Subject: Air shower for one person

We fit out cleanrooms for electronics and pharmacy firms. We need a single-person air shower: a cabin between changing room and cleanroom, with a door at each end, that blows dust off people's clothing with filtered air. We would take 250 a year.

It must fit a space 1,400 mm wide, 2,400 mm high and 2,300 mm long, door gear included, with the doors shut. Both long sides get built in, so routine service has to be done from inside. Everything arrives through corridor doors 900 mm wide and 2,000 mm high. The slab takes a cabin of 450 kg, its user not counted. The site gives 380 V three-phase with neutral and earth, from above, fused at 16 A.

Inside, a person must be able to turn round: at least 650 by 1,100 mm between anything that sticks out. A fully open door should leave 550 mm clear, and the step up may be 60 mm at most. The floor must carry 150 kg.

Every jet must reach 20 m/s, even when the filter is due for change, and be aimed by hand up to 25 degrees any way. Final filtration is H14 to EN 1822. A blast normally lasts 10 s, and at shift change someone enters every 30 s. Our cleaners wipe the inside daily with 70% isopropanol, and wash the coarse filter monthly without tools.

The two doors must never be open together, nor either one during a blast. An emergency stop or a power cut must free both. We want a stop button outside each door and one inside.

We aim to pay under 9,000 euros each. We understand that you are a sheet-metal and assembly shop with welding, machining and coating, and that you buy castings, mouldings, extrusions, pressings, spinnings, glass, rubber and electrical gear from outside.

## Design

**How long, and how many jets**

The length comes first. Handles inside the doors take about 137 mm from each end. A cabin 1,000 deep would leave 726 mm between them, short of the 1,100 asked. One 2,000 deep, with closer arms standing out 249 at each end, would be 2,498 over all, and the limit is 2,300. I take 1,500. The aisle is 790 wide between two hollow side cases of 225 each, so the body is 1,240 wide.

That length takes three columns of nozzles in each wall. With three rows I have 18 jets of 30 mm bore. I design for 25 m/s, so that 20 is left when things get dirty. The flow is 18 × 707 mm² × 25 m/s = 0.318 m³/s, or 1,145 m³/h.

**One wall does the blowing**

A blower and a filter in each wall would give equal jets, but it doubles the motor, the H14 filter and the switchgear. The price speaks against that. A blower over the ceiling would mean handling 27 kg overhead whenever it is exchanged, and standing upright its scroll of at least 508 mm wouldn't fit the 400 left above the door heads. So one blower and one filter go into the left case. Half of the clean air rises beside the electrical bay, crosses a flat duct in the roof, and falls to the right wall.

The width limit decides how the blower stands. With its axis along the cabin and its outlet up, the scroll would need a case at least 532 wide. Even with an aisle of only 650 that makes 650 + 225 + 532 = 1,407, over 1,400. With its axis across the wall the scroll is only 120 wide inside, and fits the 225 case.

The wheel is 335 in diameter and turns at 2,800 rpm, so its tip runs at 49 m/s. I estimate 1,240 Pa from it. The losses I allow are 375 for the jets (0.6 × 25²), 250 for a spent filter, 80 for the prefilter, 100 for guard and inlet, and 300 for outlet, diffuser and grille: 1,105 Pa. The way over the roof costs some 45 more, so the right-hand jets run at √(330/375) = 94%, about 23.5 m/s. The margin is thin and has to be measured.

The H14 filter is 1,220 × 610 × 70. Through its seat window of 1,180 × 570 the air moves at 0.318/0.673 = 0.47 m/s. Its sponge gasket is squeezed from 6 to 4 by two clamp bars, and sleeves on the studs stop them there, so the fitter can't over-tighten it. A welded angle frame behind the seat keeps it flat.

A bought 1,500 W external-rotor motor carries the wheel directly: 1,500/293 rad/s gives 5.1 N m. With 11 N m at starting and 0.031 kg m² the wheel runs up in 0.8 s, so the fan can stop between people.

**Nozzles that a hand can aim**

Fixed slots would be cheaper, but can't be aimed. Each nozzle is a hollow 80 mm ball in a conical seat, gripped from behind by a rubber liner, and its spout stops on the seat at 30°. If somebody pushes it, a ring with a 78 bore catches the ball after 1 mm. At 4,500 sets a year, press tools for socket and ring are worth having, and the balls are spun. The cabin's large sheets are needed only a few hundred times a year, so they are laser cut and folded with no tools of their own.

**Stainless only where it is wiped**

The user, the cleaners and the jets mostly meet 304 stainless and glass. The side cases, decks and duct behind are 1 mm DC01, powder coated after welding, which saves money on the largest sheets. Mass sets their gauge. One case skin develops to about 1,060 × 2,050, or 17 kg at 1 mm. Four skins of 2 mm would add 68 kg to a cabin of about 390 and pass the 450 limit. Folds, hat ribs and decks give the stiffness instead.

The step limit leaves little depth for the base. I use 50 mm channels with seven joists 185 apart, under a 2 mm stainless floor plate. A 3 mm plate could do with fewer joists, but weighs 9 kg more, and each joist left out saves less than 2.

**Everything comes off toward the user**

With the long sides built in, the cabin wall is the service door. It is a set of folded stainless trays on hollow rubber gaskets. The plenum's 375 Pa pushes the left nozzle panel with 375 × 1.36 m² = 510 N, so it has 13 screws round three edges and hooks behind the fourth. The grille has four thumb screws, and turn clips hold the prefilter, so it is washed without a tool. The blower unplugs, drops 8 mm onto skids once two packers are pulled out, and slides into the aisle. Mains gear sits in a dry bay behind the control panel, which only comes off with the main switch off.

**Two doors that never open together**

Each leaf is a welded border of 65 × 40 × 1.2 stainless tube with toughened glass above and a sandwich panel below. A motor bolt would need stored energy to free the door in a power cut. A magnetic lock lets go by itself, so each door has one of 1,500 N. It sits 685 from the hinge axis, so at the handle's outer end, 632 out, it takes about 1,620 N to force. The three stop buttons lie in series in the feed of both locks and the fan's contactor. A phase relay keeps the fan from running backward.

**Putting it together on site**

A welded cabin wouldn't pass the corridor doors, so base, two side cases, roof duct, door frames and leaves are separate. The base is laid first, and the left case is set on it. At 2,050 high on a foot 225 deep it could tip onto the fitters, so each side case is held upright until its eight base bolts are in, finger-tight. Door frames and roof duct are bolted to that case, which is then tightened on the base. The right case then slides up to them in slots of ±3 mm, so nothing is forced into a gap. Wiring plugs together at the roof. Filter, wall panels, ceiling and leaves follow, and last come the electrical, interlock, jet-speed and filter-leak tests.

**Against the brief**

- Space: met. 1,244 wide of 1,400, 1,998 long of 2,300 over the closer arms, 2,125 high of 2,400 at the mains inlet, to which the site's plug adds.
- Corridor doors: met. A side case on its long edge is 225 wide and 1,536 high with its stop button. The base on edge is 1,244 high. The doors are 900 by 2,000.
- Mass: met, by estimate. I budgeted 340 kg; the modules add up to about 390, and the slab takes 450.
- Room inside: met. About 750 across at the inner stop button, and 1,226 between the handles, against 650 and 1,100.
- Door opening: met. 650 fully open, past the lock's screw heads, where 550 is asked. With the leaf at only 90° its inner handle narrows the way to 516.
- Step: met, 52 of at most 60.
- Floor: to be tested. I designed for 1,500 N and expect 0.4 mm of sag under one sole.
- Jets: 25 and 23.5 m/s by estimate, to be tested. Aim: met, 30° for the 25° asked.
- H14: to be tested. The media is bought to that class, but we pot it into our own frame, so filter and seat need a leak test.
- One person every 30 s: to be tested. Frequent starts bring the motor's mean current near its rated 3.4 A.
- Interlock and stops: to be tested. The locks open without power.
- Supply: met, 1,800 W and about 4 A a phase, on a 16 A fuse.
- Isopropanol: met for stainless sheet and glass; lamp, touch panel, buttons and seals are to be tested.
- Monthly wash without tools: met.
- Service from inside: met for filters, blower and electrics, but missed for the roof duct, whose lid unscrews from above. Before release its floor must get gasketed hatches, reached once the ceiling is taken down; their places between ribs and cables have to be worked out, and they add joints to the leak test. The model doesn't have these hatches yet.
- Price: not costed, so 9,000 euros isn't shown; bought parts, sheet and shop hours have to be priced before release. One blower and filter, coated steel behind the stainless, and no special tools for the large sheets serve it.

I accept two more weak spots. The H14 filter comes out only after the left nozzle panel is unscrewed. A broken pane means cutting out bonded beads. 
One more gap stays open. The lowest jets, 804 above the ground, don't reach the shoes of someone in the middle. Aimed 30° down, they cross it at 804 − 431 × tan 30° = 555, so trouser legs below that get no direct jet either. A lower row of nozzles and the air for it must be worked out, unless the buyer, who is still to be asked, can do without.

design.py (build123d, millimetres) builds the pieces and their assembly, and ends with product, the parts list, where each made piece names the folder of its shop programs. Its other words: bodies: what moves as one, the first standing still; joins: how the copies of a body hold; joints: a tree, each at 0 in the pose drawn; stops: copies that meet at the end of a range; loops: pins that close a linkage; order: each copy with the way it comes from, and how far; show: about six seconds of the product at work; stands: false if it is held, hung or bolted down; mounted: what a wall, door or bench holds; carries: the load of its use; yearly: how many are made in a year; spec: the ratings, loads, sizes and flows of such a product; drives: what moves each axis; tools: tool points with their payload; harnesses: wires and cables with their ends, holds and runs, cut to length. Part 1 of 6:

FILE: design.py
"""Single-person cleanroom air shower: two interlocked doors, one blower, one HEPA filter, nine nozzles in each wall."""

import math

from build123d import *


# ---------------------------------------------------------------- sizes

# Cabin
WIDTH, DEPTH, HEIGHT = 1240, 1500, 2100
AISLE = 790
CASE, HALF = (WIDTH - AISLE) / 2, DEPTH / 2
PLINTH, PROUD = 50, 2
SKIN_R = 2.5  # inside the upright folds of the cases
LINTEL = 2000
CEILING = 1980
T, TAB = 1.0, 20  # sheet of the cases and the lining, and its welding flanges
PLAY = 0.2  # between sheet edges that meet; sealed with silicone

# Base: welded channels
BASE_T, BASE_FLANGE = 2, 40
BEARER_W, BEARER_X = 100, 410
JOIST_W, JOISTS, JOIST_PITCH = 50, 7, 185  # 1500 N on one sole bend the floor plate by 0.4, at 125 MPa
SLEEVE_D, SLEEVE_T, SLEEVE_L = 20, 3, PLINTH - BASE_T
FLOOR_T = 2
FLOOR = PLINTH + FLOOR_T

# Door frame and leaf: x across, y inward from the outer face, z above the ground
FRAME_FACE = 35
FRAME_D, FRAME_T, FRAME_R, STOP_W, STOP_Y = 70, 1.2, 2, 15, 46
LEAF_W, LEAF_H, LEAF_Z, DOOR_GAP = 710, 1900, 1010, 5
BORDER, MID_RAIL = 65, 120
LEAF_T, TUBE_T, TUBE_R = 40, 1.2, 2
LIGHT_W, LIGHT_H = LEAF_W - 2 * BORDER, (LEAF_H - MID_RAIL) / 2 - BORDER
WINDOW_Z, INFILL_Z = LEAF_Z + (MID_RAIL + LIGHT_H) / 2, LEAF_Z - (MID_RAIL + LIGHT_H) / 2
BEVEL_W, BEVEL_D = 24, 15
BEAD_T, BEAD_RELIEF = 0.8, 2
PANE_T, PANE_ROOM, GLAZING_T = 5, 3, 10  # the beads squeeze each wall of the glazing channel by a quarter
SEAL_W, SEAL_T, SEAL_PRESS = 9, 1.2, 0.3  # a lip seal, soft enough for the closer to shut the door on it
BACKING_T, PLUG_WELD, VENT_HOLE = 5, 7, 4
CLEAT_W, CLEAT_T, CLEAT_HOLE, CLEAT_Z = 30, 3, 8, (200, 750, 1300, 1850)
DOOR_OPEN = 162.6  # until the buffer on the closer meets the side case
BUFFER_SIZE = (20, 12, 3)
BRACE_W, BRACE_H, BRACE_T = 50, 25, 2  # the channel behind that spot: 300 N at the leaf's edge bend it with 150 MPa
SWEEP_W, SWEEP_FOOT, SWEEP_LIP = 18, 1.5, 2  # the lip is 0.8 thick, square to its slant

# Hinges
HINGE_Z = (287, 1319, 1737)
BARREL_D, HINGE_L = 16, 130
HINGE_X, HINGE_Y = (LEAF_W + DOOR_GAP) / 2, -9
PIN_D, PIN_L, PIN_PLAY, PIN_ROOT, EASE = 10, 30, 0.3, 0.4, 1  # the bush closes by 0.1 as it is pressed in; the rest lets three hinges line up
BUSH_D, BUSH_L, BUSH_TIGHT, THRUST_D, THRUST = 12, 26, 0.09, 15.5, 2
SOCKET_DEPTH, DRILL_POINT = PIN_L + 2, 118
BARREL_L = (HINGE_L - THRUST) / 2
FLAG_T, FLAG_W, FLAG_H, FLAG_Z = 4, 38, 60, (BARREL_L + THRUST) / 2
FLAG_HOLES = ((14, -19), (26, 0), (14, 19))  # y, z
FLAG_HOLE, FLAG_SINK = 5.8, 11.2  # for ISO 10642 M5
FLAG_PLUGS = ((28, -19), (28, 19))  # plug welds of the backing plate

# Handles
HANDLE_X, HANDLE_SPAN, HANDLE_OUT, HANDLE_D, HANDLE_R = -140, 270, 66, 22, 33
HANDLE_T, HANDLE_BOLT, ROSE_D, ROSE_T, PLUG_L, SPIGOT_L = 2, 6, 25, 3, 15, 18
HANDLE_BORE = HANDLE_D - 2 * HANDLE_T
PLUG_D, SPIGOT_D = HANDLE_BORE - 0.2, HANDLE_BORE - 0.3
SPACER_D, SPACER_HOLE, SPIGOT_BORE, GROOVE_D, GROOVE_W = 17.6, 18, 6.5, 15, 5.5
FERRULE_D, FERRULE_L, FERRULE_SOCKET, SOCKET_D, GRUB_D, GRUB_L, GRUB_AT = 28, 25, 5, 22.2, 5, 6, 9
HANDLE_FEET = (HANDLE_X - HANDLE_SPAN / 2, HANDLE_X + HANDLE_SPAN / 2)

# Closer: pinion on the leaf, elbow, pin of the shoe on the frame head
CLOSER_Z, CLOSER_L, CLOSER_FOOT, CLOSER_H, CLOSER_FRONT = 1930, 156, 190, 44, 20
PINION, ELBOW, SHOE = Vector(188, -24), Vector(88, -240), Vector(88, -18)
ARM_Z, ARM_T, SHOE_Z = 1968, 6, 1982
CLOSER_HOLES = [(x, z) for x in (-87, 87) for z in (-11, 11)]
SHOE_HOLES, SHOE_SIZE = (-17, 17), (48, 24)
CLOSER_PLUGS = (-50, 50)

# Magnetic lock and door switch, at handle height
LOCK_L, LOCK_W, LOCK_T, ARMATURE_T, PAD_T = 170, 35, 21, 9, 1
STOP_X = -AISLE / 2 + FRAME_FACE + STOP_W
LOCK_X, LOCK_Y = STOP_X + LOCK_W / 2, LEAF_T + PAD_T + ARMATURE_T
LOCK_SCREW_Y, LOCK_SCREWS, LOCK_PLUGS = (STOP_Y + FRAME_D) / 2, (-70, 70), (-40, 40)
LOCK_BACKING_W, LOCK_LEAD_HOLE, ARMATURE_PLUGS = 17, 8, (-22, 22)
GUIDE_PINS, GUIDE_PIN_D, GUIDE_PIN_L, GUIDE_HOLE = (-50, 50), 4, 10, 4.8  # the armature rocks, but its ends swing only 0.5 of the 2 to the stop
REED_Y, REED_Z, REED_FACE = 11, 1016, (17, 35)
REED_D, REED_L, REED_T = 10, 20, 1  # switch and magnet swing past each other 2.5 apart

# Side cases: u outward from the cabin wall, v along it toward the lamps, z above the ground
REBATE, POST, RAIL, SILL = 12, 30, 56, 30  # seats of the wall panels
WALL_V = HALF - FRAME_D
POST_U, POST_V, POST_L = REBATE + T, WALL_V + T, LINTEL - PLINTH - 0.5  # heel and length of the upright angles
OPEN_V = POST_V - POST
HIGH_JOINT, JOINT = 1647, 5
LOW_JOINT, BAY_JOINT = 640, 280
LOW_DECK, HIGH_DECK = LOW_JOINT - RAIL / 2, HIGH_JOINT - RAIL / 2
HEAD_Z, BAY_V = CEILING - SILL, BAY_JOINT + RAIL / 2
RIB_V, RIB_L, RIB_W, RIB_H = (-375, 375), 930, 30, 20
SHORT_RIB_L, LOW_RIB_Z, HIGH_RIB_Z = 420, 390, 1860  # in the suction room and the riser
SHORT_RIBS = [*((v, LOW_RIB_Z) for v in RIB_V), (RIB_V[0], HIGH_RIB_Z)]
SOUND_PAD_V, SOUND_PAD_SIZE, SOUND_PAD_R = (-575, 575), (300, SHORT_RIB_L, 12), 10  # either side of the blower
RISERS, RISER_U, RISER_SIZE = (-400, 30), 80, (100, 400)
PORTS, PORT_SIZE, PORT_Z = (-495, -135, 135), (240, 55), (LINTEL + HEIGHT) / 2 - 4
WINDOW_R, TRIM_W, TRIM_T, TRIM_GRIP = 5, 6, 1.5, 0.3  # corners of the cut-outs, and the rubber channel round each port
TOP_BOLTS = (-635, -355, 400, 620)
TOP_RIB_Y, RIB_WINDOWS, RIB_WINDOW_SIZE = (-660, -330, 0, 330, 660), (-250, 0, 250), (220, 64)
LID_GAP, LID_SCREW_X, LID_SCREW_IN = 1, (-360, -120, 120, 360), 12  # the gap round the lid is filled with silicone
LID_SCREWS = [(x, y) for y in TOP_RIB_Y for x in LID_SCREW_X]  # the blast lifts the lid by about 0.5 between them
BASE_BOLTS = [(u, v) for u in (42, 203) for v in (-630, -360, 360, 630)]
ANCHORS = [(42, -550), (42, 550)]
CASE_SLIP, FLOOR_GAP = 3, 1.5  # slots let each side case slide up to the door frames and the top case; silicone fills the gap to the floor plate
LIFT_U, LIFT_V, LIFT_W, LIFT_H, LIFT_T = 120, 700, 70, 25, 3  # seats for M10 eye bolts, shut by screws

# Wall panels (v from, v to, z from, z to) and their screws (v, z)
PANEL_V, EDGE = WALL_V - 2, 12
GASKET_IN, GASKET_W, GASKET_H, GASKET_T, GASKET_FOOT = 16, 9, 12.5, 1.2, 2  # hollow D profile, squeezed to 11
GASKET_U = (REBATE + T - GASKET_H) / 2
LOWER_PANEL = (-PANEL_V, PANEL_V, FLOOR + 2, LOW_JOINT - JOINT / 2)
NOZZLE_PANEL = (-PANEL_V, PANEL_V, LOW_JOINT + JOINT / 2, HIGH_JOINT - JOINT / 2)
UPPER_PANEL = (-PANEL_V, BAY_JOINT - JOINT / 2, HIGH_JOINT + JOINT / 2, CEILING - 3)
BAY_PANEL = (BAY_JOINT + JOINT / 2, PANEL_V, *UPPER_PANEL[2:])
SCREW_V, BAY_SCREW_V = (-600, -200, 200, 600), (360, 600)
PLENUM_SCREW_V = tuple(range(SCREW_V[0], SCREW_V[-1] + 1, 200))  # closer, where the blast pushes a panel off its gasket
UPPER_SCREW_V, UPPER_HOOK_V = SCREW_V[:3], PLENUM_SCREW_V[:5]
POST_SCREW_Z, PANEL_RIB_L = (890, 1145, 1400), 900
LOW_SCREWS = [(v, LOWER_PANEL[3] - EDGE) for v in SCREW_V] + [(v, NOZZLE_PANEL[2] + EDGE) for v in PLENUM_SCREW_V]
BAY_SCREWS = [(v, BAY_PANEL[2] + EDGE) for v in BAY_SCREW_V]  # left case only: the control panel draws straight off the main switch's shaft, and has no hooks
HEAD_SCREWS = [(v, UPPER_PANEL[3] - EDGE) for v in UPPER_SCREW_V + BAY_SCREW_V]
NEAR_SCREWS = [(PANEL_V - EDGE, z) for z in POST_SCREW_Z]
FAR_SCREWS = [(-v, z) for v, z in NEAR_SCREWS]
POST_HOLES = [(T, POST_V - v, z - PLINTH) for v, z in NEAR_SCREWS]
WALL_SCREWS = LOW_SCREWS + HEAD_SCREWS + NEAR_SCREWS + FAR_SCREWS
PANEL_SCREWS = [(k, spot) for k, spots in enumerate((WALL_SCREWS + BAY_SCREWS, WALL_SCREWS)) for spot in spots]  # case and place
THUMB_SCREWS = LOW_SCREWS[:len(SCREW_V)]  # those of the grille are turned by hand
KEYED_SCREWS = [(k, spot) for k, spot in PANEL_SCREWS if k or spot not in THUMB_SCREWS]
RIVET_HOLE, RIVET_L, SPACER_BORE = 6, 10, 5.1  # the holes of the rivet nuts are drilled through one template, in the welded case
HOOK_T, HOOK_H, HOOK_REACH, HOOK_CATCH, HOOK_LIFT = 1.5, 24, 26, 3.5, 4
HANGER_W, HANGER_H, HANGER_EYE, HANGER_DROP = 40, 54, (8, 32), 42
HANGER_REACH = 120  # its stay meets the deck behind the riser's windows, before the pressure box
SILL_HOOK_V, HANGER_V = (-420, 420), (-560, -295, -175, 175, 295, 560)  # a hanger either side of each panel rib
HOOK_ROWS = [  # cases, panel, places and height: hooks behind the panels hold both edges of the upper joint, so the wall wipes clean
    ((0, 1), LOWER_PANEL, SILL_HOOK_V, PLINTH + SILL),
    ((0, 1), NOZZLE_PANEL, HANGER_V, HIGH_DECK - HANGER_DROP),
    ((0, 1), UPPER_PANEL, UPPER_HOOK_V, HIGH_DECK + RAIL),
    ((1,), BAY_PANEL, BAY_SCREW_V, HIGH_DECK + RAIL),
]
HOOKS = [(k, panel, (v, z)) for cases, panel, places, z in HOOK_ROWS for k in cases for v in places]

# Nozzles: depths run into the wall
NOZZLE_TOP, ROW_PITCH, COLUMN_PITCH = 1424, 310, 470
NOZZLES = [(c * COLUMN_PITCH, NOZZLE_TOP - r * ROW_PITCH) for r in range(3) for c in (-1, 0, 1)]  # lowest row and far column
FLANGE_D, DISH_D, DISH_FLOOR_D, DISH_DEPTH = 165, 146, 110, 22
BALL_D, BALL_DEPTH, SPOUT_D, SPOUT_L, NECK_R, BORE = 80, 36, 34, 42, 3, 30
NOZZLE_T, NOZZLE_HOLE, SEAT_ANGLE, BALL_BACK, TILT = 0.8, 144, 62, 50, 30  # the hole centres the dish
RIM_H, RIM_SKIRT, SEAT_CONE, LIP_DEPTH, DRAW_R, LIP_R = 2, 4, 6, 13.5, 3, 2
RING_DEPTH, RING_FLOOR_D, RING_R, NOZZLE_PCD = 46, 116, 4, 97
RING_BORE, RING_MOUTH = 78, 148  # the bore is smaller than the ball, and stops it after a push of 1
RING_GASKET, RING_SQUEEZED, RING_GASKET_BORE = 3, 2, 151  # its 200 N hold the nozzle against some 9 N m
LINER_D, LINER_L, LINER_GRIP = 89.5, 9, 0.6  # about 0.7 N m turn the ball

# Lamps and stop button beside each door
LAMP_U, RED_Z, GREEN_Z, STOP_Z = 115, 1899, 1799, 1699
LAMP_D, COLLAR_D, COLLAR_H, MUSHROOM_D = 30, 70, 32, 44
LEGEND_SIZE, LEGEND_DROP = (52, 17, 1.5), 25
PILOT_HOLE, PILOT_THREAD, STOP_TRAVEL = 22.3, 22, 4  # IEC 60947-5-1 panel hole

# Ceiling and light
CEILING_W = AISLE - 2 * JOINT  # it passes the screw heads of the wall panels
CEILING_SCREWS = [(x, y) for x in (-350, 350) for y in (-620, -210, 210, 620)]
LED_W, LED_L, LED_RIM = 200, 600, 22
CABLE_NOTCH = (6, 80)  # right through the fold, so that the cross loom meets no cut edge
LED_SCREWS = [(x * (LED_W / 2 - 9), y * (LED_L / 2 - 60)) for x in (-1, 1) for y in (-1, 1)]

# Pressure box and HEPA filter
BOX_T, BOX_FOOT_U, BOX_FLANGE, BOX_KNEE, SEAT_U = 1.5, 58, 15, 80, 154
HEPA_L, HEPA_H, HEPA_D, HEPA_RIM, HEPA_T, HEPA_Z = 1220, 610, 70, 18, 1.5, 1160
HEPA_GASKET, HEPA_SQUEEZED = 6, 4
HEPA_U = SEAT_U - HEPA_SQUEEZED - HEPA_D
SEAT_WINDOW, SEAT_BAR, SEAT_LEG, SEAT_BAR_T = (1180, 570), 45, 30, 3  # the wide leg of the angle lies on the seat and carries the studs
SEAT_L, SEAT_H = (side + 2 * SEAT_BAR for side in SEAT_WINDOW)
DIFFUSER_Z, DIFFUSER_PITCH, DIFFUSER_SLOTS = LOW_DECK + 70, (14, 86), (8, 16)
RIB_Z = (DIFFUSER_Z + HIGH_DECK) / 2, (LOW_DECK + HIGH_DECK) / 2  # left case, right case
PLEATS, PLEAT_D = 80, 50
CLAMP_V, STUD_SPAN, STUD_L = (-390, 390), 630, 100
CLAMP_L, CLAMP_W, CLAMP_H, CLAMP_T = 660, 36, 15, 2
STUD_NUT_H, STUD_TIP = 5.2, 11
CLAMP_SLEEVE_D, CLAMP_SLEEVE_T, CLAMP_SLEEVE_L = 10, 1.5, SEAT_U - HEPA_U - STUD_NUT_H
STUDS = [(v, HEPA_Z + s * STUD_SPAN / 2) for v in CLAMP_V for s in (-1, 1)]
LEDGE_V, LEDGE_L, LEDGE_W, LEDGE_FOOT, GUIDE_PLAY = (-480, 480), 80, 75, 25, 2

# Grille and prefilter
PRE_L, PRE_H, PRE_D, PRE_RIM, PRE_T = 738, 420, 15, 15, 1
SLOT, SLOT_PITCH, SLOT_COUNT = (70, 8), (86, 22), (8, 17)
CLIP_T, CLIP_W, CLIP_REACH, CLIP_X, CLIP_OUT = 1.2, 12, 16, (-200, 200), 8  # turned a quarter, a clip clears the frame by 2
CLIP_PIVOT, CLIP_SHOULDER, WAVE_T, LOCATOR_D = 5, 2, 0.5, 15  # a spacer round each standoff locates the frame
CLIPS = {(x, s * (PRE_H / 2 + CLIP_OUT)): 90 + 90 * s for x in CLIP_X for s in (-1, 1)} | {(s * (PRE_L / 2 + CLIP_OUT), 0): 90 * s for s in (-1, 1)}  # place: angle

# Blower: x and y about its axis, z from the back plate toward the inlet
# Eighteen jets of up to 25 m/s take 1145 m3/h, which is 0.47 m/s at the HEPA filter and 12 m/s between motor and throat. The wheel's tip runs at 49 m/s and gives
# about 1240 Pa for the jets (375), the HEPA filter (130 new, 250 spent), the prefilter (80), guard and inlet (100), and the outlet, diffuser and grille (300).
# The air crosses the ceiling through three ports a side, at 4 m/s. That costs some 45 Pa, so the jets of the right wall are 6% slower.
# The aluminium wheel and the rotor have 0.031 kg m2 and run up in 0.8 s. A blast of 10 s every 25 s then takes about the motor's rated 3.4 A, as a mean square.
FAN_U, FAN_Z, FAN_RPM, FAN_WATTS = 194, 358, 2800, 1500
SCROLL_W, SCROLL_T, SCROLL_RIM, CUTOFF_R, CUTOFF_RAMP = 120, 1.5, 10, 6, 76
BACK_T = 4  # the overhung motor rocks on this plate well above its running speed
SCROLL_TOP, SCROLL_STEP = 200, 28  # the involute grows by one step each quarter turn
SCROLL_RIGHT, SCROLL_BOTTOM, SCROLL_LEFT = (SCROLL_TOP + k * SCROLL_STEP for k in (1, 2, 3))
OUTLET_W, OUTLET_Y, OUTLET_RIM, OUTLET_T = 140, 242, 12, 2.5
OUTLET_X = OUTLET_W / 2 - SCROLL_LEFT
WHEEL_D, EYE_D, BLADE_W, BLADES, DISC_T = 335, 246, 50, 12, 2
BLADE_HEEL, BLADE_R, BLADE_ANGLE, BLADE_ARC = 125, 190, 30, 23
TENONS, TENON_ARC, TENON_H = (3, 16), 4, 1.8  # two tabs on each blade, in degrees along it
EYE_H, EYE_R, THROAT_D, THROAT_H, THROAT_R = 14, 7, 240, 19, 14
INLET_D, INLET_PCD, INLET_T, WHEEL_HOLE = 385, 365, 1, 345
ROTOR_D, MOTOR_L, DISC_Z, ROTOR_PCD, STATOR_PCD, LEAD_X, LEAD_HOLE = 150, 112, 42, 172, 90, -42, 24  # that hole passes the plug of the motor's lead
GUARD_R, GUARD_PITCH, GUARD_WIRE, GUARD_Z = 140, 7, 1.6, SCROLL_W + SCROLL_T + INLET_T  # ISO 13857: slots under 6, more than 10 from the rotor
BEARING_Z, BEARING_D, SHAFT_D, BEARING_W, TIGHT = (6, 84), 47, 20, 14, 0.01
MOUNT_D, MOUNT_H, MOUNT_STUD, MOUNT_SOCKET, FOOT, FOOT_T = 25, 30, 18, 8, 40, 3
MOUNT_U = (100, 180)
FOOT_X = (-SCROLL_LEFT - SCROLL_RIM, SCROLL_RIGHT + SCROLL_RIM)
FOOT_L, FOOT_HOLE = 140, 28
SKID_L, SKID_W, SKID_H, SKID_T, SKID_IN = 200, 40, 32, 1.5, 9  # its top lies 3 above the sill and 2 above the mounts
PACKER_SIZE = (110, 25, 10)
FOOT_Z, BLOWER_LIFT = PLINTH + T + MOUNT_H + PACKER_SIZE[2], MOUNT_H + PACKER_SIZE[2] - SKID_H  # on its skids the blower's free collar passes 3.5 under the deck
FOOT_HOLES = [(u - sum(MOUNT_U) / 2, FOOT_HOLE) for u in MOUNT_U]
MOUNTS = [(u, v) for v in (FOOT_HOLE - FOOT_X[0], -FOOT_HOLE - FOOT_X[1]) for u in MOUNT_U]

# Electrical bay: x and y on the gear plate, z toward the cabin
GEAR_V, GEAR_Z, GEAR_SIZE, GEAR_T = 483, 1812, (320, 260), 1.5
GEAR_U = CASE - T - RIB_H - GEAR_T
GEAR_RAILS, GEAR_SCREW_Y = (-130, 130), (-118, 118)
GEAR_SCREWS = [(x, y) for x in GEAR_RAILS for y in GEAR_SCREW_Y]
DIN_Y, DIN_L, DIN_W, DIN_H = 42, 310, 35, 7.5  # IEC 60715 top-hat rail
DIN_SCREWS = [(-100, DIN_Y), (100, DIN_Y)]
POLE, TERMINAL_W, STARTER_W, END_CLAMP_W, RAIL_PLAY = 18, 6, 45, 8, 0.1
MAINS_ROW, FAN_ROW = -152.2, 76  # where the two rows of devices begin
TERMINAL_H, BREAKER_H, FUSE_H, MODULE_H, CONTACTOR_H = 48, 84, 80, 90, 76  # between the mouths of their upper and lower clamps
WIRE_H, MOUTH_D, MOUTH_L, STARTER_PITCH = 17, 4.4, 10, 10  # the mouths lie so high above the rail
SUPPLY_CLAMPS = {"L": -22, "N": -14, "0V earth": 2.5, "0V": 7.5, "12V": 12.5, "12V spare": 17.5}
COIL_CLAMPS, TRIP_CLAMPS, MOTOR_CLAMPS = (-10, CONTACTOR_H / 2, 3), (-10, -74, 62), (-5, -92, 22)  # middles of A1 and A2, 95 and 96, T1 to T3
DUCT_W, DUCT_H, DUCT_T, DUCT_SLOT, DUCT_PITCH, DUCT_SCREW_IN = 25, 40, 1.5, 5, 10, 50
DUCTS = UPPER_DUCT, LOWER_DUCT = (12, 117.5, 220), (-73, -35, 170)  # x, y, length
DUCT_SCREWS = [(x + s * (length / 2 - DUCT_SCREW_IN), y) for x, y, length in DUCTS for s in (-1, 1)]
BOARD_AT, BOARD_SIZE, BOARD_R, BOARD_T, BOARD_LIFT = (-32, -88), (180, 75), 2, 1.6, 8
BOARD_HOLES = [(x * (BOARD_SIZE[0] / 2 - 5), y * (BOARD_SIZE[1] / 2 - 5)) for x in (-1, 0, 1) for y in (-1, 1)]
PLUG_H = 3
PLUGS = {  # on the board's edges: the angle by which the mouth is turned from -y, and the place along that edge
    "entry red": (0, -75.5), "entry green": (0, -66), "entry stop": (0, -56.5), "entry door": (0, -44.5), "exit loom": (0, -22),
    "light": (0, 12), "inner stop": (0, 22), "speaker": (0, 32), "touch panel": (0, 45), "sensor": (0, 59), "filter": (0, 71),
    "coil": (90, 14), "supply": (180, -58),
}
PLATE_EARTH, DECK_EARTHS, PANEL_EARTH, EARTH_STUD = (-148, -100), [(150, 670), (165, 555)], (150, -10), 5
LUG_T, LUG_L, LUG_D, LUG_ANGLES = 0.8, 16, 4.6, (270, 270, 90, 270, 0, 0)  # one lug on each earth stud
GAUGE_U, GAUGE_Z, GAUGE_D, GAUGE_SCREWS = 145, 2000, 80, (-48, 48)  # differential pressure switch across the HEPA filter
GAUGE_PORTS, PORT_DROP, PORT_OUT = (-12, 12), 54, 18
TAPPINGS, TAPPING_HOLE, NIPPLE_H = [(u, BAY_V + PORT_OUT) for u in (190, 110)], 8.2, 18  # before and behind the filter
TOUCH_AT, TOUCH_SIZE, TOUCH_RIM = (-70, -30), (180, 130), 18
TOUCH_SCREWS = [(x * (TOUCH_SIZE[0] / 2 - 8), y * (TOUCH_SIZE[1] / 2 - 8)) for x in (-1, 1) for y in (-1, 1)]
SPEAKER_AT, SPEAKER_SCREWS, INNER_STOP_AT = (-70, 85), (-36, 36), (105, -70)
SPEAKER_STUD, SOUND_HOLE, SOUND_PITCH = 4, 4, 7
SENSOR_AT, SENSOR_D, SENSOR_THREAD, SENSOR_L = (140, 960), 18, 30, 42
DRIVE_H, DRIVE_HUB, DRIVE_SQUARE, DRIVE_REACH = 92, 10, 6, 12  # the breaker's rotary drive, and its shaft, which reaches through the control panel
KNOB_PLATE, KNOB_SEAT, KNOB_HUB, KNOB_PEG_R, KNOB_THROW = 64, 12, 16, 17, 90
KNOB_SCREWS = [(x, y) for x in (-24, 24) for y in (-24, 24)]

# Cable ways
GLAND_HOLE, GLAND_BORE, GLAND_H, GLAND_SEAL = 16.2, 10, 25, 18
MAINS_AT, MOTOR_GLAND, SENSOR_GLAND = (36, 440), (45, 670), (45, 345)  # the motor's cable runs behind the post, clear of the HEPA filter's way
JAMB_WAY_Z, GROMMET_HOLE = 1750, 20  # the leads of lock and door switch pass its grommet
CROSS_Z, CROSS_V, SOCKET_V, BOND_V = 1989, 480, 500, 425  # the cross loom, and the socket and earth stud for it in each cap
SUPPLY_CABLE, MOTOR_CABLE, SENSOR_CABLE, HOSE_D, JAMB_TUBE = 10, 8, 4.7, 6, 7.5
GRIP_W, GRIP_T, GRIP_REACH, GRIP_POST, GRIP_Y, SHEATH_END = 10, 1, 11, 20, (117, -105), 12  # P-clips at the ends of the sheaths of supply and motor cable
LEAD_POST, LEAD_GRIPS = 10, [(x, GRIP_REACH) for x in (-140, -280)]  # and on the back of the scroll
LOOP_POST, LOOP_GRIP, LOOP_D = 25, (130, 510), 8  # another lifts the loop of the control panel over the motor's cable
LEAD_OUTLET, LEAD_Z = 14, -LEAD_POST - GRIP_T - MOTOR_CABLE / 2
TIE_BASE, TIE_H, TIE_PITCH, FIRST_TIE = 28, 5, 140, 100
LAMP_LANE_U, MOTOR_LANE_U, GAUGE_LANE_U, JAMB_LANE_V, HEAD_LANE_Z, LOW_LANE_Z = 185, 35, 65, 728, 1983, 1660  # where the looms run
LAMP_TIE_Z, HEAD_TIE_V, BOARD_TIE_V, MOTOR_TIE_V, GAUGE_TIE_U, GAUGE_TIE_Z = (1940, 1850, 1750, 1660), (565, 635), (640, 585), (450, 550), (170, 100), (1720, 1835, 1950)
COIL_TIE_Y, MOTOR_TIE_U, SENSOR_TIE_V, LEAD_TIE_Z = (-45, 78), 115, 390, FAN_Z + 50
PANEL_TIE_AT, SPEAKER_TIE_AT, EARTH_TIE_AT = (525, 1755), (470, 1860), (570, 1696)
ROOF_LANE_X, ROOF_TIE_X, ROOF_BEND = 130, 305, 130  # the cross loom passes beside the light
DUCT_LEAD_IN, DUCT_LANE, LANE_PITCH = 3, 5, 5  # wires run straight at a duct, and lie in it one above the other, beyond its middle
DOOR_PLUG_U, DOOR_PLUG_GAP, PANEL_PLUG_AT, PLUG_LIFT, PLUG_GRIP = 92, 16, (490, 1710), 9, 50  # the plug pairs, and how far from them their ties stand

# Sockets and tabs of the bought units
M12, M12_INSERT, M12_DEPTH, BULKHEAD_L, BULKHEAD_BACK = 12, 8, 10, 12, 16  # IEC 61076-2
LOOM_WAYS, LOOM_PITCH, LOOM_CUTOUT, LOOM_MOUTH, LOOM_BACK = (6, 2), 4.2, (33, 11), -10, 14  # Mini-Fit Jr. housing with panel ears
SOCKET_LEAD_IN = 0.6
LAMP_BACK, STOP_BACK, COLLAR_T, GAUGE_H, TOUCH_BACK = 42, 46, 2, 50, 28
LAMP_TAB, SWITCH_TAB, TAB_L, TAB_T, TAB_PITCH = 2.8, 4.8, 7, 0.5, 10
TOUCH_SOCKET, TOUCH_SOCKET_SIZE, SPEAKER_TAGS = (55, 30), (10, 4.7, 5), (0, -24, 10)
LED_JACK, LED_JACK_D = (0, LED_RIM - LED_L / 2, 8), 5.6

# Fasteners by thread size
CLEAR = {3: 3.4, 4: 4.5, 5: 5.5, 6: 6.6, 8: 9, 10: 12}
CLINCH_HOLE = {4: 5.4, 5: 6.4, 6: 8.7}
STANDOFF_HOLE = {3: 4.2, 4: 7.1}
LOCK_WASHER_T = {5: 0.6, 6: 0.7, 8: 0.8}
CLINCH_BITE = 0.1  # a standoff's knurled collar over its hole

X, Y, Z = Vector(1, 0, 0), Vector(0, 1, 0), Vector(0, 0, 1)
ON = (Align.CENTER, Align.CENTER, Align.MIN)

# ---------------------------------------------------------------- places


def aim(point, way):
    """A place at the point, with its z along the way."""
    return Plane(origin=point, z_dir=way).location


def on_wall(v, z, u=0):
    """In a side case: x along the wall, y up, z into the wall."""
    return Plane((u, v, z), x_dir=Y, z_dir=X).location


def facing(u, v, z):
    """In a side case: y up, z toward the cabin."""
    return Plane((u, v, z), x_dir=-Y, z_dir=-X).location


def on_end(z, out=0):
    """On the end of a side case, in the column of lamps: y up, z outward."""
    return Plane((LAMP_U, HALF + out, z), x_dir=-X, z_dir=Y).location


def on_door(x, y, z):
    """On a door: x across, y up, z outward."""
    return Plane((x, y, z), x_dir=X, z_dir=-Y).location


def tie(at, along, out):
    """On a sheet: x along the cable, z out of the sheet."""
    return Plane(at, x_dir=along, z_dir=out).location


def middle(panel):
    return (panel[0] + panel[1]) / 2, (panel[2] + panel[3]) / 2


def screws_of(case, panel):
    return [(v, z) for k, (v, z) in PANEL_SCREWS if k == case and panel[0] < v < panel[1] and panel[2] < z < panel[3]]


def from_middle(panel, points):
    return [(v - middle(panel)[0], z - middle(panel)[1]) for v, z in points]


def circle_of(count, diameter, start=0):
    return [tuple(Vector(diameter / 2, 0).rotate(Axis.Z, start + k * 360 / count))[:2] for k in range(count)]


def poles(count, pitch):
    return [(k - (count - 1) / 2) * pitch for k in range(count)]


def abreast(start, widths):
    """The middles of devices that stand side by side on the rail."""
    return [start + sum(widths[:k]) + k * RAIL_PLAY + width / 2 for k, width in enumerate(widths)]


def duct_slots(length):
    return poles(round(length / DUCT_PITCH) - 1, DUCT_PITCH)


def mouth(plug):
    """On the board: where a plug meets the edge, with its cable toward -y."""
    angle, along = PLUGS[plug]
    return Rot(0, 0, angle) * Pos(along, -BOARD_SIZE[angle != 90] / 2, BOARD_T + PLUG_H)


def heading(a, b):
    return math.degrees(math.atan2(b.Y - a.Y, b.X - a.X))


# The cabin is the same when turned half round; the left case holds the blower, the filters and the switchgear.
CASES = LEFT, RIGHT = Rot(0, 0, 180) * Pos(AISLE / 2, 0, 0), Pos(AISLE / 2, 0, 0)
DOORS = Pos(0, -HALF, 0), Rot(0, 0, 180) * Pos(0, -HALF, 0)  # entry and exit
TURNS, OVER = (Rot(0, 0, 0), Rot(0, 0, 180)), Rot(0, 180, 0)
FAN = LEFT * facing(FAN_U, 0, FAN_Z)
FEET = [LEFT * Pos(sum(MOUNT_U) / 2, -x, FOOT_Z) * TURNS[x > 0] for x in FOOT_X]
HEPA = LEFT * on_wall(0, HEPA_Z, HEPA_U)
SEAT = LEFT * on_wall(0, HEPA_Z, SEAT_U + BOX_T)
GRILLE = LEFT * on_wall(*middle(LOWER_PANEL))
CONSOLE = LEFT * on_wall(*middle(BAY_PANEL))
GEAR = LEFT * facing(GEAR_U, GEAR_V, GEAR_Z)
DIN = GEAR * Pos(0, DIN_Y, DIN_H)
FIRST_CLAMP, CASE_EARTH_X, PLATE_EARTH_X, *TERMINAL_X, BREAKER_X, FUSE_X, SUPPLY_X, RELAY_X, SECOND_CLAMP = abreast(MAINS_ROW, [END_CLAMP_W, *[TERMINAL_W] * 7, 4 * POLE, POLE, 3 * POLE, POLE, END_CLAMP_W])
THIRD_CLAMP, STARTER_X, FOURTH_CLAMP, MOTOR_EARTH_X, LAST_CLAMP = abreast(FAN_ROW, [END_CLAMP_W, STARTER_W, END_CLAMP_W, TERMINAL_W, END_CLAMP_W])
EARTH_X, COIL_LANE_X = (TERMINAL_X[0], MOTOR_EARTH_X, PLATE_EARTH_X, CASE_EARTH_X), (SECOND_CLAMP + THIRD_CLAMP) / 2
GEAR_GRIPS = [(x + GRIP_REACH, y) for x, y in zip((TERMINAL_X[2], STARTER_X), GRIP_Y)]
GRIPS = [GEAR * Pos(*at, GRIP_POST - GEAR_T) for at in GEAR_GRIPS] + [FAN * Plane((*at, -LEAD_POST), x_dir=Y, z_dir=-Z).location for at in LEAD_GRIPS]
GRIPS.append(LEFT * Pos(*LOOP_GRIP, HIGH_DECK + LOOP_POST) * Rot(0, 0, 90))
KNOB_AT = from_middle(BAY_PANEL, [(GEAR_V - BREAKER_X, GEAR_Z + DIN_Y)])[0]
KNOB = CONSOLE * Pos(*KNOB_AT) * OVER
CONSOLE_SCREWS = [(at[0] + x, at[1] + y) for at, spots in ((TOUCH_AT, TOUCH_SCREWS), (KNOB_AT, KNOB_SCREWS)) for x, y in spots]
GAUGE = LEFT * Plane((GAUGE_U, BAY_V, GAUGE_Z), x_dir=-X, z_dir=Y).location
BOARD = GEAR * Pos(*BOARD_AT, BOARD_LIFT - GEAR_T)
LIFTS = [case * Pos(LIFT_U, v, HEIGHT) for case in CASES for v in (LIFT_V, -LIFT_V)]
JETS = [case * on_wall(v, z) for case in CASES for v, z in NOZZLES]
HINGES = [door * Pos(0, 0, z) for door in DOORS for z in HINGE_Z]
FLAGS = [hinge * flag for hinge in HINGES for flag in (on_wall(0, -FLAG_Z, LEAF_W / 2 + DOOR_GAP) * Rot(180, 0, 0), on_wall(0, FLAG_Z, LEAF_W / 2))]
CLEATS = [door * Pos(0, FRAME_D / 2, z) * turn * on_wall(0, 0, -AISLE / 2) for door in DOORS for turn in TURNS for z in CLEAT_Z]
CLEATS += [door * on_door(LOCK_X, LEAF_T - TUBE_T, LEAF_Z) * Rot(0, 0, 90) for door in DOORS]
LIGHTS = [door * Pos(0, LEAF_T / 2, z) for door in DOORS for z in (WINDOW_Z, INFILL_Z)]
LAMPS = [case * on_end(z) for z in (RED_Z, GREEN_Z) for case in CASES]
EARTHS = [*(LEFT * Pos(*at, HIGH_DECK + T) for at in DECK_EARTHS), GEAR * Pos(*PLATE_EARTH), CONSOLE * Pos(*PANEL_EARTH, T),
          *(case * on_wall(BOND_V, CROSS_Z, REBATE) * Rot(180, 0, 0) for case in CASES)]
LOOM_SOCKETS = [case * on_wall(SOCKET_V, CROSS_Z, REBATE) for case in CASES]
LUGS = [stud * Pos(0, 0, 1) * Rot(0, 0, angle) for stud, angle in zip(EARTHS, LUG_ANGLES)]
STOPS = [*(case * on_end(STOP_Z) for case in CASES), CONSOLE * Pos(*INNER_STOP_AT) * OVER]
MAINS = LEFT * Pos(*MAINS_AT, HEIGHT)
MOTOR_WAYS, SENSOR_WAY = [LEFT * Pos(*MOTOR_GLAND, z + T) for z in (HIGH_DECK, LOW_DECK)], LEFT * Pos(*SENSOR_GLAND, HIGH_DECK + T)
HEELS = [Rot(0, 0, k * 360 / BLADES) * Pos(BLADE_HEEL, 0) * Rot(0, 0, -BLADE_ANGLE) for k in range(BLADES)]
NOZZLE_SCREWS = circle_of(3, NOZZLE_PCD, 90)
INLET_SCREWS, ROTOR_SCREWS, STATOR_SCREWS = circle_of(6, INLET_PCD, 30), circle_of(6, ROTOR_PCD), circle_of(4, STATOR_PCD, 45)


def end_tie(k, u, z, along=Z):
    return f"Control skin-{k + 1}", CASES[k] * tie((u, HALF - T, z), along, -Y)


def deck_tie(u, v, along=Y):
    return "Gland deck-1", LEFT * tie((u, v, HIGH_DECK + T), along, Z)


def partition_tie(u, z, along=Z):
    return "Bay partition-1", LEFT * tie((u, BAY_V, z), along, Y)


def panel_tie(panel, v, z, along=Z):
    return panel, LEFT * tie((T, v, z), along, X)


def roof_ties():
    """Across from the left case, round a bend, along the cabin, and round another bend to the right case."""
    cut = ROOF_BEND * (1 - math.cos(math.radians(45)))
    stops = [*((n * TIE_PITCH - ROOF_TIE_X, -CROSS_V, X) for n in range(3)), (ROOF_LANE_X - cut, cut - CROSS_V, X + Y),
             *((ROOF_LANE_X, y, Y) for y in poles(6, TIE_PITCH)), (ROOF_LANE_X + cut, CROSS_V - cut, X + Y), (ROOF_TIE_X, CROSS_V, X)]
    return [("Top pan-1", tie((x, y, LINTEL), along, -Z)) for x, y, along in stops]


def door_ties(k):
    """Up the lock jamb, and one in the bay, before the plugs."""
    jamb = [(f"Lock jamb-{k + 1}", CASES[k] * tie((FRAME_T - FRAME_FACE, JAMB_LANE_V, LEAF_Z + FIRST_TIE + n * TIE_PITCH), -Z, X)) for n in range(5)]
    return [*jamb, end_tie(k, DOOR_PLUG_U - PLUG_GRIP, JAMB_WAY_Z, X)]


def case_ties(k, cap, levels):
    """One behind the door's plugs; then from the socket along the head rail, and down past the lamps."""
    head = [(cap, CASES[k] * tie((REBATE + T, v, HEAD_LANE_Z), Y, X)) for v in HEAD_TIE_V]
    return [end_tie(k, DOOR_PLUG_U + PLUG_GRIP, JAMB_WAY_Z, X), *head, end_tie(k, DOOR_PLUG_U, HEAD_LANE_Z, X), *(end_tie(k, LAMP_LANE_U, z) for z in levels)]


def sensor_ties():
    """Up the filter panel, and over to its rib, from which the loop hangs clear of filter and nozzles."""
    v, z = SENSOR_AT
    levels = [z + FIRST_TIE + n * TIE_PITCH for n in range(4)]
    return [*(panel_tie("Filter panel-1", v, level) for level in levels), ("Panel rib-2", LEFT * tie((T + RIB_H, COLUMN_PITCH / 2, levels[-1]), Z, X))]


TIES = {  # the tie mounts of each harness in turn: the sheet that they stick to, and their place
    "Coil circuit": [("Gear plate-1", GEAR * tie((COIL_LANE_X, y, 0), Y, Z)) for y in COIL_TIE_Y],
    "Motor cable": [deck_tie(MOTOR_TIE_U, GEAR_V - STARTER_X, X), *(deck_tie(MOTOR_GLAND[0], v) for v in MOTOR_TIE_V),
                    *(end_tie(0, MOTOR_LANE_U, (LOW_DECK + BULKHEAD_BACK + HIGH_DECK) / 2 - z) for z in poles(7, TIE_PITCH))],
    "Motor lead": [("Short rib-2", LEFT * tie((CASE - T - RIB_H, RIB_V[1], LEAD_TIE_Z), Y, -X))],
    "Entry loom": [*case_ties(0, "Supply cap-1", LAMP_TIE_Z), *(deck_tie(LAMP_LANE_U, v) for v in BOARD_TIE_V)],
    "Exit loom": case_ties(1, "Case cap-1", LAMP_TIE_Z[:-1]),
    "Entry door": door_ties(0),
    "Exit door": door_ties(1),
    "Cross loom": roof_ties(),
    "Panel lead": [panel_tie("Control panel-1", PANEL_PLUG_AT[0] - PLUG_GRIP, PANEL_PLUG_AT[1], Y), panel_tie("Control panel-1", *EARTH_TIE_AT, Y)],
    "Panel loom": [panel_tie("Control panel-1", *PANEL_TIE_AT), panel_tie("Control panel-1", *SPEAKER_TIE_AT, Y)],
    "Sensor loom": [("Control skin-1", LEFT * tie((CASE - T, SENSOR_TIE_V, LOW_LANE_Z), Y, -X)), *(partition_tie(u, LOW_LANE_Z, X) for u in GAUGE_TIE_U),
                    *(partition_tie(GAUGE_LANE_U, z) for z in GAUGE_TIE_Z)],
    "Sensor cord": sensor_ties(),
}
TIE_MOUNTS = [(harness, *mount) for harness, mounts in TIES.items() for mount in mounts]

# ---------------------------------------------------------------- features


def outline(points, corners=()):
    """A closed sketch through the points; corners are (point, radius)."""
    with BuildSketch() as sketch:
        with BuildLine():
            Polyline(*points, close=True)
        make_face()
        for corner, radius in corners:
            fillet(sketch.vertices().sort_by_distance(Vector(corner))[0], radius)
    return sketch.sketch


def folded(points, t, radii=None):
    """Section of a folded sheet: one face runs through the points, the metal lies to its left. Inside radii are t unless given."""
    near = [Vector(p) for p in points]
    sides = [Z.cross(b - a).normalized() for a, b in zip(near, near[1:])]
    pairs = list(zip([sides[0], *sides], [*sides, sides[-1]]))
    far = [p + (a + b) * (t / (1 + a.dot(b))) for p, (a, b) in zip(near, pairs)]
    corners = []
    for k, r in enumerate(radii or [t] * (len(near) - 2), 1):
        outer, inner = (near[k], far[k]) if pairs[k][0].cross(pairs[k][1]).Z > 0 else (far[k], near[k])
        corners += [(outer, r + t), (inner, r)]
    return outline(near + far[::-1], corners)


def channel(width, legs, wall):
    """Section of a channel: its back on the y axis, its legs along x."""
    return outline([(0, 0), (legs, 0), (legs, wall), (wall, wall), (wall, width - wall), (legs, width - wall), (legs, width), (0, width)])


def angle_bar(wide, high, wall):
    """Section of an angle: its heel on the origin."""
    return outline([(0, 0), (wide, 0), (wide, wall), (wall, wall), (wall, high), (0, high)])


def rounded(length, width, radius=0, rim=0):
    """A rectangle about the origin, or only its rim."""
    with BuildSketch() as sketch:
        for inset, mode in ((0, Mode.ADD), (rim, Mode.SUBTRACT))[: 1 + bool(rim)]:
            if radius > inset:
                RectangleRounded(length - 2 * inset, width - 2 * inset, radius - inset, mode=mode)
            else:
                Rectangle(length - 2 * inset, width - 2 * inset, mode=mode)
    return sketch.sketch


def hexagon(flats):
    with BuildSketch() as sketch:
        RegularPolygon(flats / 2, 6, major_radius=False)
    return sketch.sketch

def block(xs, ys, zs, mode=Mode.ADD):
    """A box between the limits."""
    with Locations((sum(xs) / 2, sum(ys) / 2, sum(zs) / 2)):
        Box(*(abs(b - a) for a, b in (xs, ys, zs)), mode=mode)


def boss(d, z0, z1, at=(0, 0), mode=Mode.ADD):
    """A cylinder along z."""
    with Locations((*at, (z0 + z1) / 2)):
        Cylinder(d / 2, abs(z1 - z0), mode=mode)


def holes(d, points, way=Z, reach=5):
    """Holes along the way, reaching so far to each side of their points."""
    with Locations(*[aim(p, way) for p in points]):
        Cylinder(d / 2, 2 * reach, mode=Mode.SUBTRACT)


def window(place, size, radius=WINDOW_R):
    """A cut-out through the sheet at the place."""
    extrude(place * rounded(*size, radius), 3, both=True, mode=Mode.SUBTRACT)


def turned(section, mode=Mode.ADD):
    """A section of radius and height, revolved about z."""
    revolve(Plane.XZ * section, Axis.Z, mode=mode)


def flange(a, b, height, t=T, ears=0):
    """A flange folded up from a plate on z = 0. Its outer face runs from a to b, with the plate on the left; ears close the corners."""
    a, b = Vector(a), Vector(b)
    along = (b - a).normalized()
    side = Plane(b, x_dir=along.cross(Z), z_dir=-along)
    extrude(side * folded([(-3 * t, 0), (0, 0), (0, height)], t), (b - a).length, dir=-along)
    if ears:
        extrude(side.offset(-ears) * outline([(-t, 2 * t), (0, 2 * t), (0, height), (-t, height)]), (b - a).length + 2 * ears, dir=-along)


def tray(length, width, height, t=T):
    """A plate about the origin with four flanges folded up."""
    x, y, bend = length / 2, width / 2, 2 * t
    Box(length - 2 * bend, width - 2 * bend, t, align=ON)
    for s in (1, -1):
        flange((s * (bend - x), -s * y), (s * (x - bend), -s * y), height, t, t - PLAY)
        flange((s * x, s * (bend - y)), (s * x, s * (y - bend)), height, t, t - PLAY)


def mitred(section, length, webs=()):
    """A bar along z, mitred at both ends; its long side is x = 0. On folded bars the webs (x from, x to, y from, y to) are cut square."""
    with BuildPart() as bar:
        extrude(section, length / 2, both=True)
        for s in (1, -1):
            split(bisect_by=Plane((0, 0, s * length / 2), z_dir=(1, 0, s)), keep=Keep.BOTTOM)
            for x0, x1, y0, y1 in webs:
                block((x0, x1), (y0, y1), (s * (length / 2 - x1), s * length / 2), Mode.SUBTRACT)
    return bar.part


def framed(section, length, width):
    """Four mitred strips round a rectangle about the origin; the section's x runs inward, its y along z."""
    for side, across, start in ((length, width, 90), (width, length, 0)):
        strip = Plane((0, 0, 0), x_dir=-X, z_dir=Y) * mitred(section, side)
        with PolarLocations(across / 2, 2, start):
            add(strip)


# ---------------------------------------------------------------- base


def make_side_rail():
    with BuildPart() as p:
        add(Rot(90, 0, 0) * mitred(channel(PLINTH, BASE_FLANGE, BASE_T), DEPTH + 2 * PROUD))
        holes(CLINCH_HOLE[6], [(CASE + PROUD - u, v, PLINTH) for u, v in BASE_BOLTS if u > CASE / 2])
    return p.part


def make_end_rail():
    with BuildPart() as p:
        add(Rot(90, 0, 0) * mitred(channel(PLINTH, BASE_FLANGE, BASE_T), WIDTH + 2 * PROUD))
    return p.part


def make_bearer():
    """Lies legs down under the edge of the floor and the inner edge of a side case."""
    shift = AISLE / 2 - BEARER_X
    with BuildPart() as p:
        extrude(Plane((-BEARER_W / 2, 0, 0), x_dir=-Z, z_dir=-Y) * channel(BEARER_W, PLINTH, BASE_T), HALF + PROUD - BASE_FLANGE, both=True)
        holes(CLINCH_HOLE[6], [(u + shift, v) for u, v in BASE_BOLTS if u < CASE / 2])
        holes(CLEAR[10], [(u + shift, v) for u, v in ANCHORS])
    return p.part


def make_joist():
    with BuildPart() as p:
        extrude(Plane((0, -JOIST_W / 2, 0), x_dir=-Z, z_dir=X) * channel(JOIST_W, PLINTH, BASE_T), BEARER_X - BEARER_W / 2, both=True)
    return p.part


def make_anchor_sleeve():
    """Welded under a bearer: the anchor's nut clamps through it onto the ground."""
    return make_ring(SLEEVE_D - 2 * SLEEVE_T, SLEEVE_D, SLEEVE_L)


def make_floor_plate():
    with BuildPart() as p:
        extrude(rounded(AISLE - 2 * FLOOR_GAP, DEPTH, 1), FLOOR_T)
    return p.part


# ---------------------------------------------------------------- side cases


def skin():
    """Half a side wall: seam flange, side, end face, and the return for the door frame."""
    with BuildPart() as p:
        extrude(folded([(CASE - TAB, 0), (CASE, 0), (CASE, HALF), (0, HALF), (0, WALL_V)], T, [SKIN_R] * 3), HEIGHT - PLINTH, dir=Z)
        block((0, 2 * REBATE), (OPEN_V, WALL_V + 2 * T), (LINTEL - PLINTH - PLAY, HEIGHT), Mode.SUBTRACT)
        holes(CLEAR[6], [(0, HALF - FRAME_D / 2, z - PLINTH) for z in CLEAT_Z], X)
    return p.part


def make_control_skin():
    with BuildPart() as p:
        add(skin())
        holes(PILOT_HOLE, [(LAMP_U, HALF, z - PLINTH) for z in (RED_Z, GREEN_Z, STOP_Z)], Y)
        holes(GROMMET_HOLE, [(0, JAMB_LANE_V, JAMB_WAY_Z - PLINTH)], X)
    return p.part


def make_plain_skin():
    with BuildPart() as p:
        add(skin())
        mirror(about=Plane.XZ, mode=Mode.REPLACE)
    return p.part


def make_near_post():
    """A cold-formed angle, its heel on the z axis. The short leg is TIG stitched to the edge of a skin's return; the long one is the seat of the wall panels."""
    with BuildPart() as p:
        extrude(angle_bar(REBATE, POST, T), POST_L, dir=Z)
        holes(RIVET_HOLE, POST_HOLES, X)
    return p.part


def make_far_post():
    """The same angle, stood on its other end."""
    with BuildPart() as p:
        add(make_near_post())
        mirror(about=Plane.XY, mode=Mode.REPLACE)
    return p.part


def shelf(front, ears):
    """A plate across a side case from u = front, with flanges to the skins, a slot for their seam, and from v = ears a tongue to each return.
    The reliefs in its corners are welded shut, so no air passes by the HEPA filter."""
    back, end, bend, seam = CASE - T, HALF - T, SKIN_R, T + SKIN_R
    block((front, back - bend), (bend - end, end - bend), (0, T))
    block((CASE - TAB - PLAY, CASE), (-T - PLAY, T + PLAY), (0, T), Mode.SUBTRACT)
    for s in (1, -1):
        block((T + PLAY, front), (s * ears, s * (end - bend)), (0, T))
    flange((back, bend - end), (back, -seam), TAB)
    flange((back, seam), (back, end - bend), TAB)
    flange((back - bend, end), (T + bend, end), TAB)
    flange((T + bend, -end), (back - bend, -end), TAB)


def deck(rail):
    """A shelf whose front flange is the rail that seats the wall panels."""
    shelf(REBATE + 2 * T, POST_V + 2 * PLAY)
    flange((REBATE, OPEN_V - PLAY), (REBATE, PLAY - OPEN_V), rail)


def make_case_pan():
    with BuildPart() as p:
        deck(SILL)
        with BuildSketch():
            for d, spots in ((CLEAR[6] + 1, BASE_BOLTS), (CLEAR[10], ANCHORS)):
                with Locations(*spots):
                    SlotCenterToCenter(2 * CASE_SLIP, d)
        extrude(amount=T, mode=Mode.SUBTRACT)
    return p.part


def make_blower_pan():
    with BuildPart() as p:
        add(make_case_pan())
        holes(CLINCH_HOLE[6], MOUNTS)
    return p.part


def make_lower_deck():
    with BuildPart() as p:
        deck(RAIL)
        holes(RIVET_HOLE, [(REBATE, v, z - LOW_DECK) for v, z in LOW_SCREWS], X)
    return p.part


def make_blower_deck():
    """Parts the suction room from the pressure box and the clean plenum."""
    with BuildPart() as p:
        add(make_lower_deck())
        window(Pos(FAN_U - SCROLL_W / 2, -OUTLET_X), (SCROLL_W, OUTLET_W))
        holes(GLAND_HOLE, [MOTOR_GLAND])
    return p.part


def make_upper_deck():
    """Open under the riser, shut under the electrical bay."""
    with BuildPart() as p:
        deck(RAIL)
        for v in RISERS:
            window(Pos(RISER_U, v), RISER_SIZE)
    return p.part


def make_gland_deck():
    with BuildPart() as p:
        add(make_upper_deck())
        holes(RIVET_HOLE, [(REBATE, v, z - HIGH_DECK) for v, z in BAY_SCREWS], X)
        holes(GLAND_HOLE, [MOTOR_GLAND, SENSOR_GLAND])
        holes(TAPPING_HOLE, TAPPINGS)
        holes(EARTH_STUD, DECK_EARTHS)
        holes(STANDOFF_HOLE[4], [LOOP_GRIP])
    return p.part


def make_case_cap():
    """Roof of a side case, lying on its back. Its apron has the ports to the top case and ends in the head rail."""
    apron = HEIGHT - LINTEL
    with BuildPart() as p:
        shelf(T + SKIN_R, WALL_V + 3 * T)
        extrude(Plane.XZ * folded([(REBATE, HEIGHT - HEAD_Z), (REBATE, apron), (0, apron), (0, 0), (4 * T, 0)], T), WALL_V + 2 * T - PLAY, both=True)
        for s in (1, -1):
            block((REBATE - 2 * T, 2 * REBATE), (s * (OPEN_V - PLAY), s * HALF), (apron - 2 * T, HEIGHT - HEAD_Z), Mode.SUBTRACT)
        for v in PORTS:
            window(on_wall(-v, HEIGHT - PORT_Z), PORT_SIZE)
        holes(CLEAR[6], [(0, -v, HEIGHT - PORT_Z) for v in TOP_BOLTS], X)
        holes(RIVET_HOLE, [(REBATE, -v, HEIGHT - z) for v, z in HEAD_SCREWS], X)
        window(on_wall(-SOCKET_V, HEIGHT - CROSS_Z, REBATE), LOOM_CUTOUT, 0.5)
        holes(EARTH_STUD, [(REBATE, -BOND_V, HEIGHT - CROSS_Z)], X)
        holes(CLEAR[10], [(LIFT_U, -LIFT_V), (LIFT_U, LIFT_V)])
    return p.part


def make_supply_cap():
    with BuildPart() as p:
        add(make_case_cap())
        holes(GLAND_HOLE, [(MAINS_AT[0], -MAINS_AT[1])])
    return p.part


def make_lifting_bracket():
    """A channel on its back. It spans the cap from fold to fold, and leads the pull of an eye bolt into both walls of the case."""
    y = LIFT_W / 2
    with BuildPart() as p:
        extrude(Plane.YZ.offset(LIFT_U - 2 * T) * folded([(-y, LIFT_H), (-y, 0), (y, 0), (y, LIFT_H)], LIFT_T), CASE - 5 * T, dir=-X)
        holes(CLEAR[10], [(0, 0)])
    return p.part


def make_stop_backing():
    """A channel on its back. It spans the end face from fold to fold where the open door bears on it."""
    y = BRACE_W / 2
    with BuildPart() as p:
        extrude(Plane.YZ * folded([(-y, BRACE_H), (-y, 0), (y, 0), (y, BRACE_H)], BRACE_T), CASE / 2 - T - SKIN_R, both=True)
    return p.part


def make_partition():
    """Keeps the electrical bay out of the air stream; x is u, y runs up from the upper deck."""
    foot, bend = HIGH_DECK + T, 2 * T
    top, front, back = HEIGHT - T - foot, REBATE + bend, CASE - T - bend
    with BuildPart() as p:
        block((front, back), (bend, top - bend), (0, T))
        flange((front, 0), (back, 0), TAB)
        flange((back, top), (front, top), TAB)
        flange((CASE - T, TAB), (CASE - T, top - TAB), TAB)
        flange((REBATE, HEAD_Z - PLAY - foot), (REBATE, RAIL - T + PLAY), RAIL)
    return p.part


def make_bay_partition():
    """The partition beside the switchgear; it carries the filter's pressure switch."""
    with BuildPart() as p:
        add(make_partition())
        holes(CLINCH_HOLE[4], [(GAUGE_U + x, GAUGE_Z - HIGH_DECK - T) for x in GAUGE_SCREWS])
    return p.part


def make_apron_stop():
    """Closes the pocket of the cap's apron in line with the partition."""
    with BuildPart() as p:
        Box(REBATE + TAB, HEIGHT - LINTEL - 2 * (T + PLAY), T, align=Align.MIN)
        fillet(p.edges().filter_by(Axis.Z), T)
    return p.part
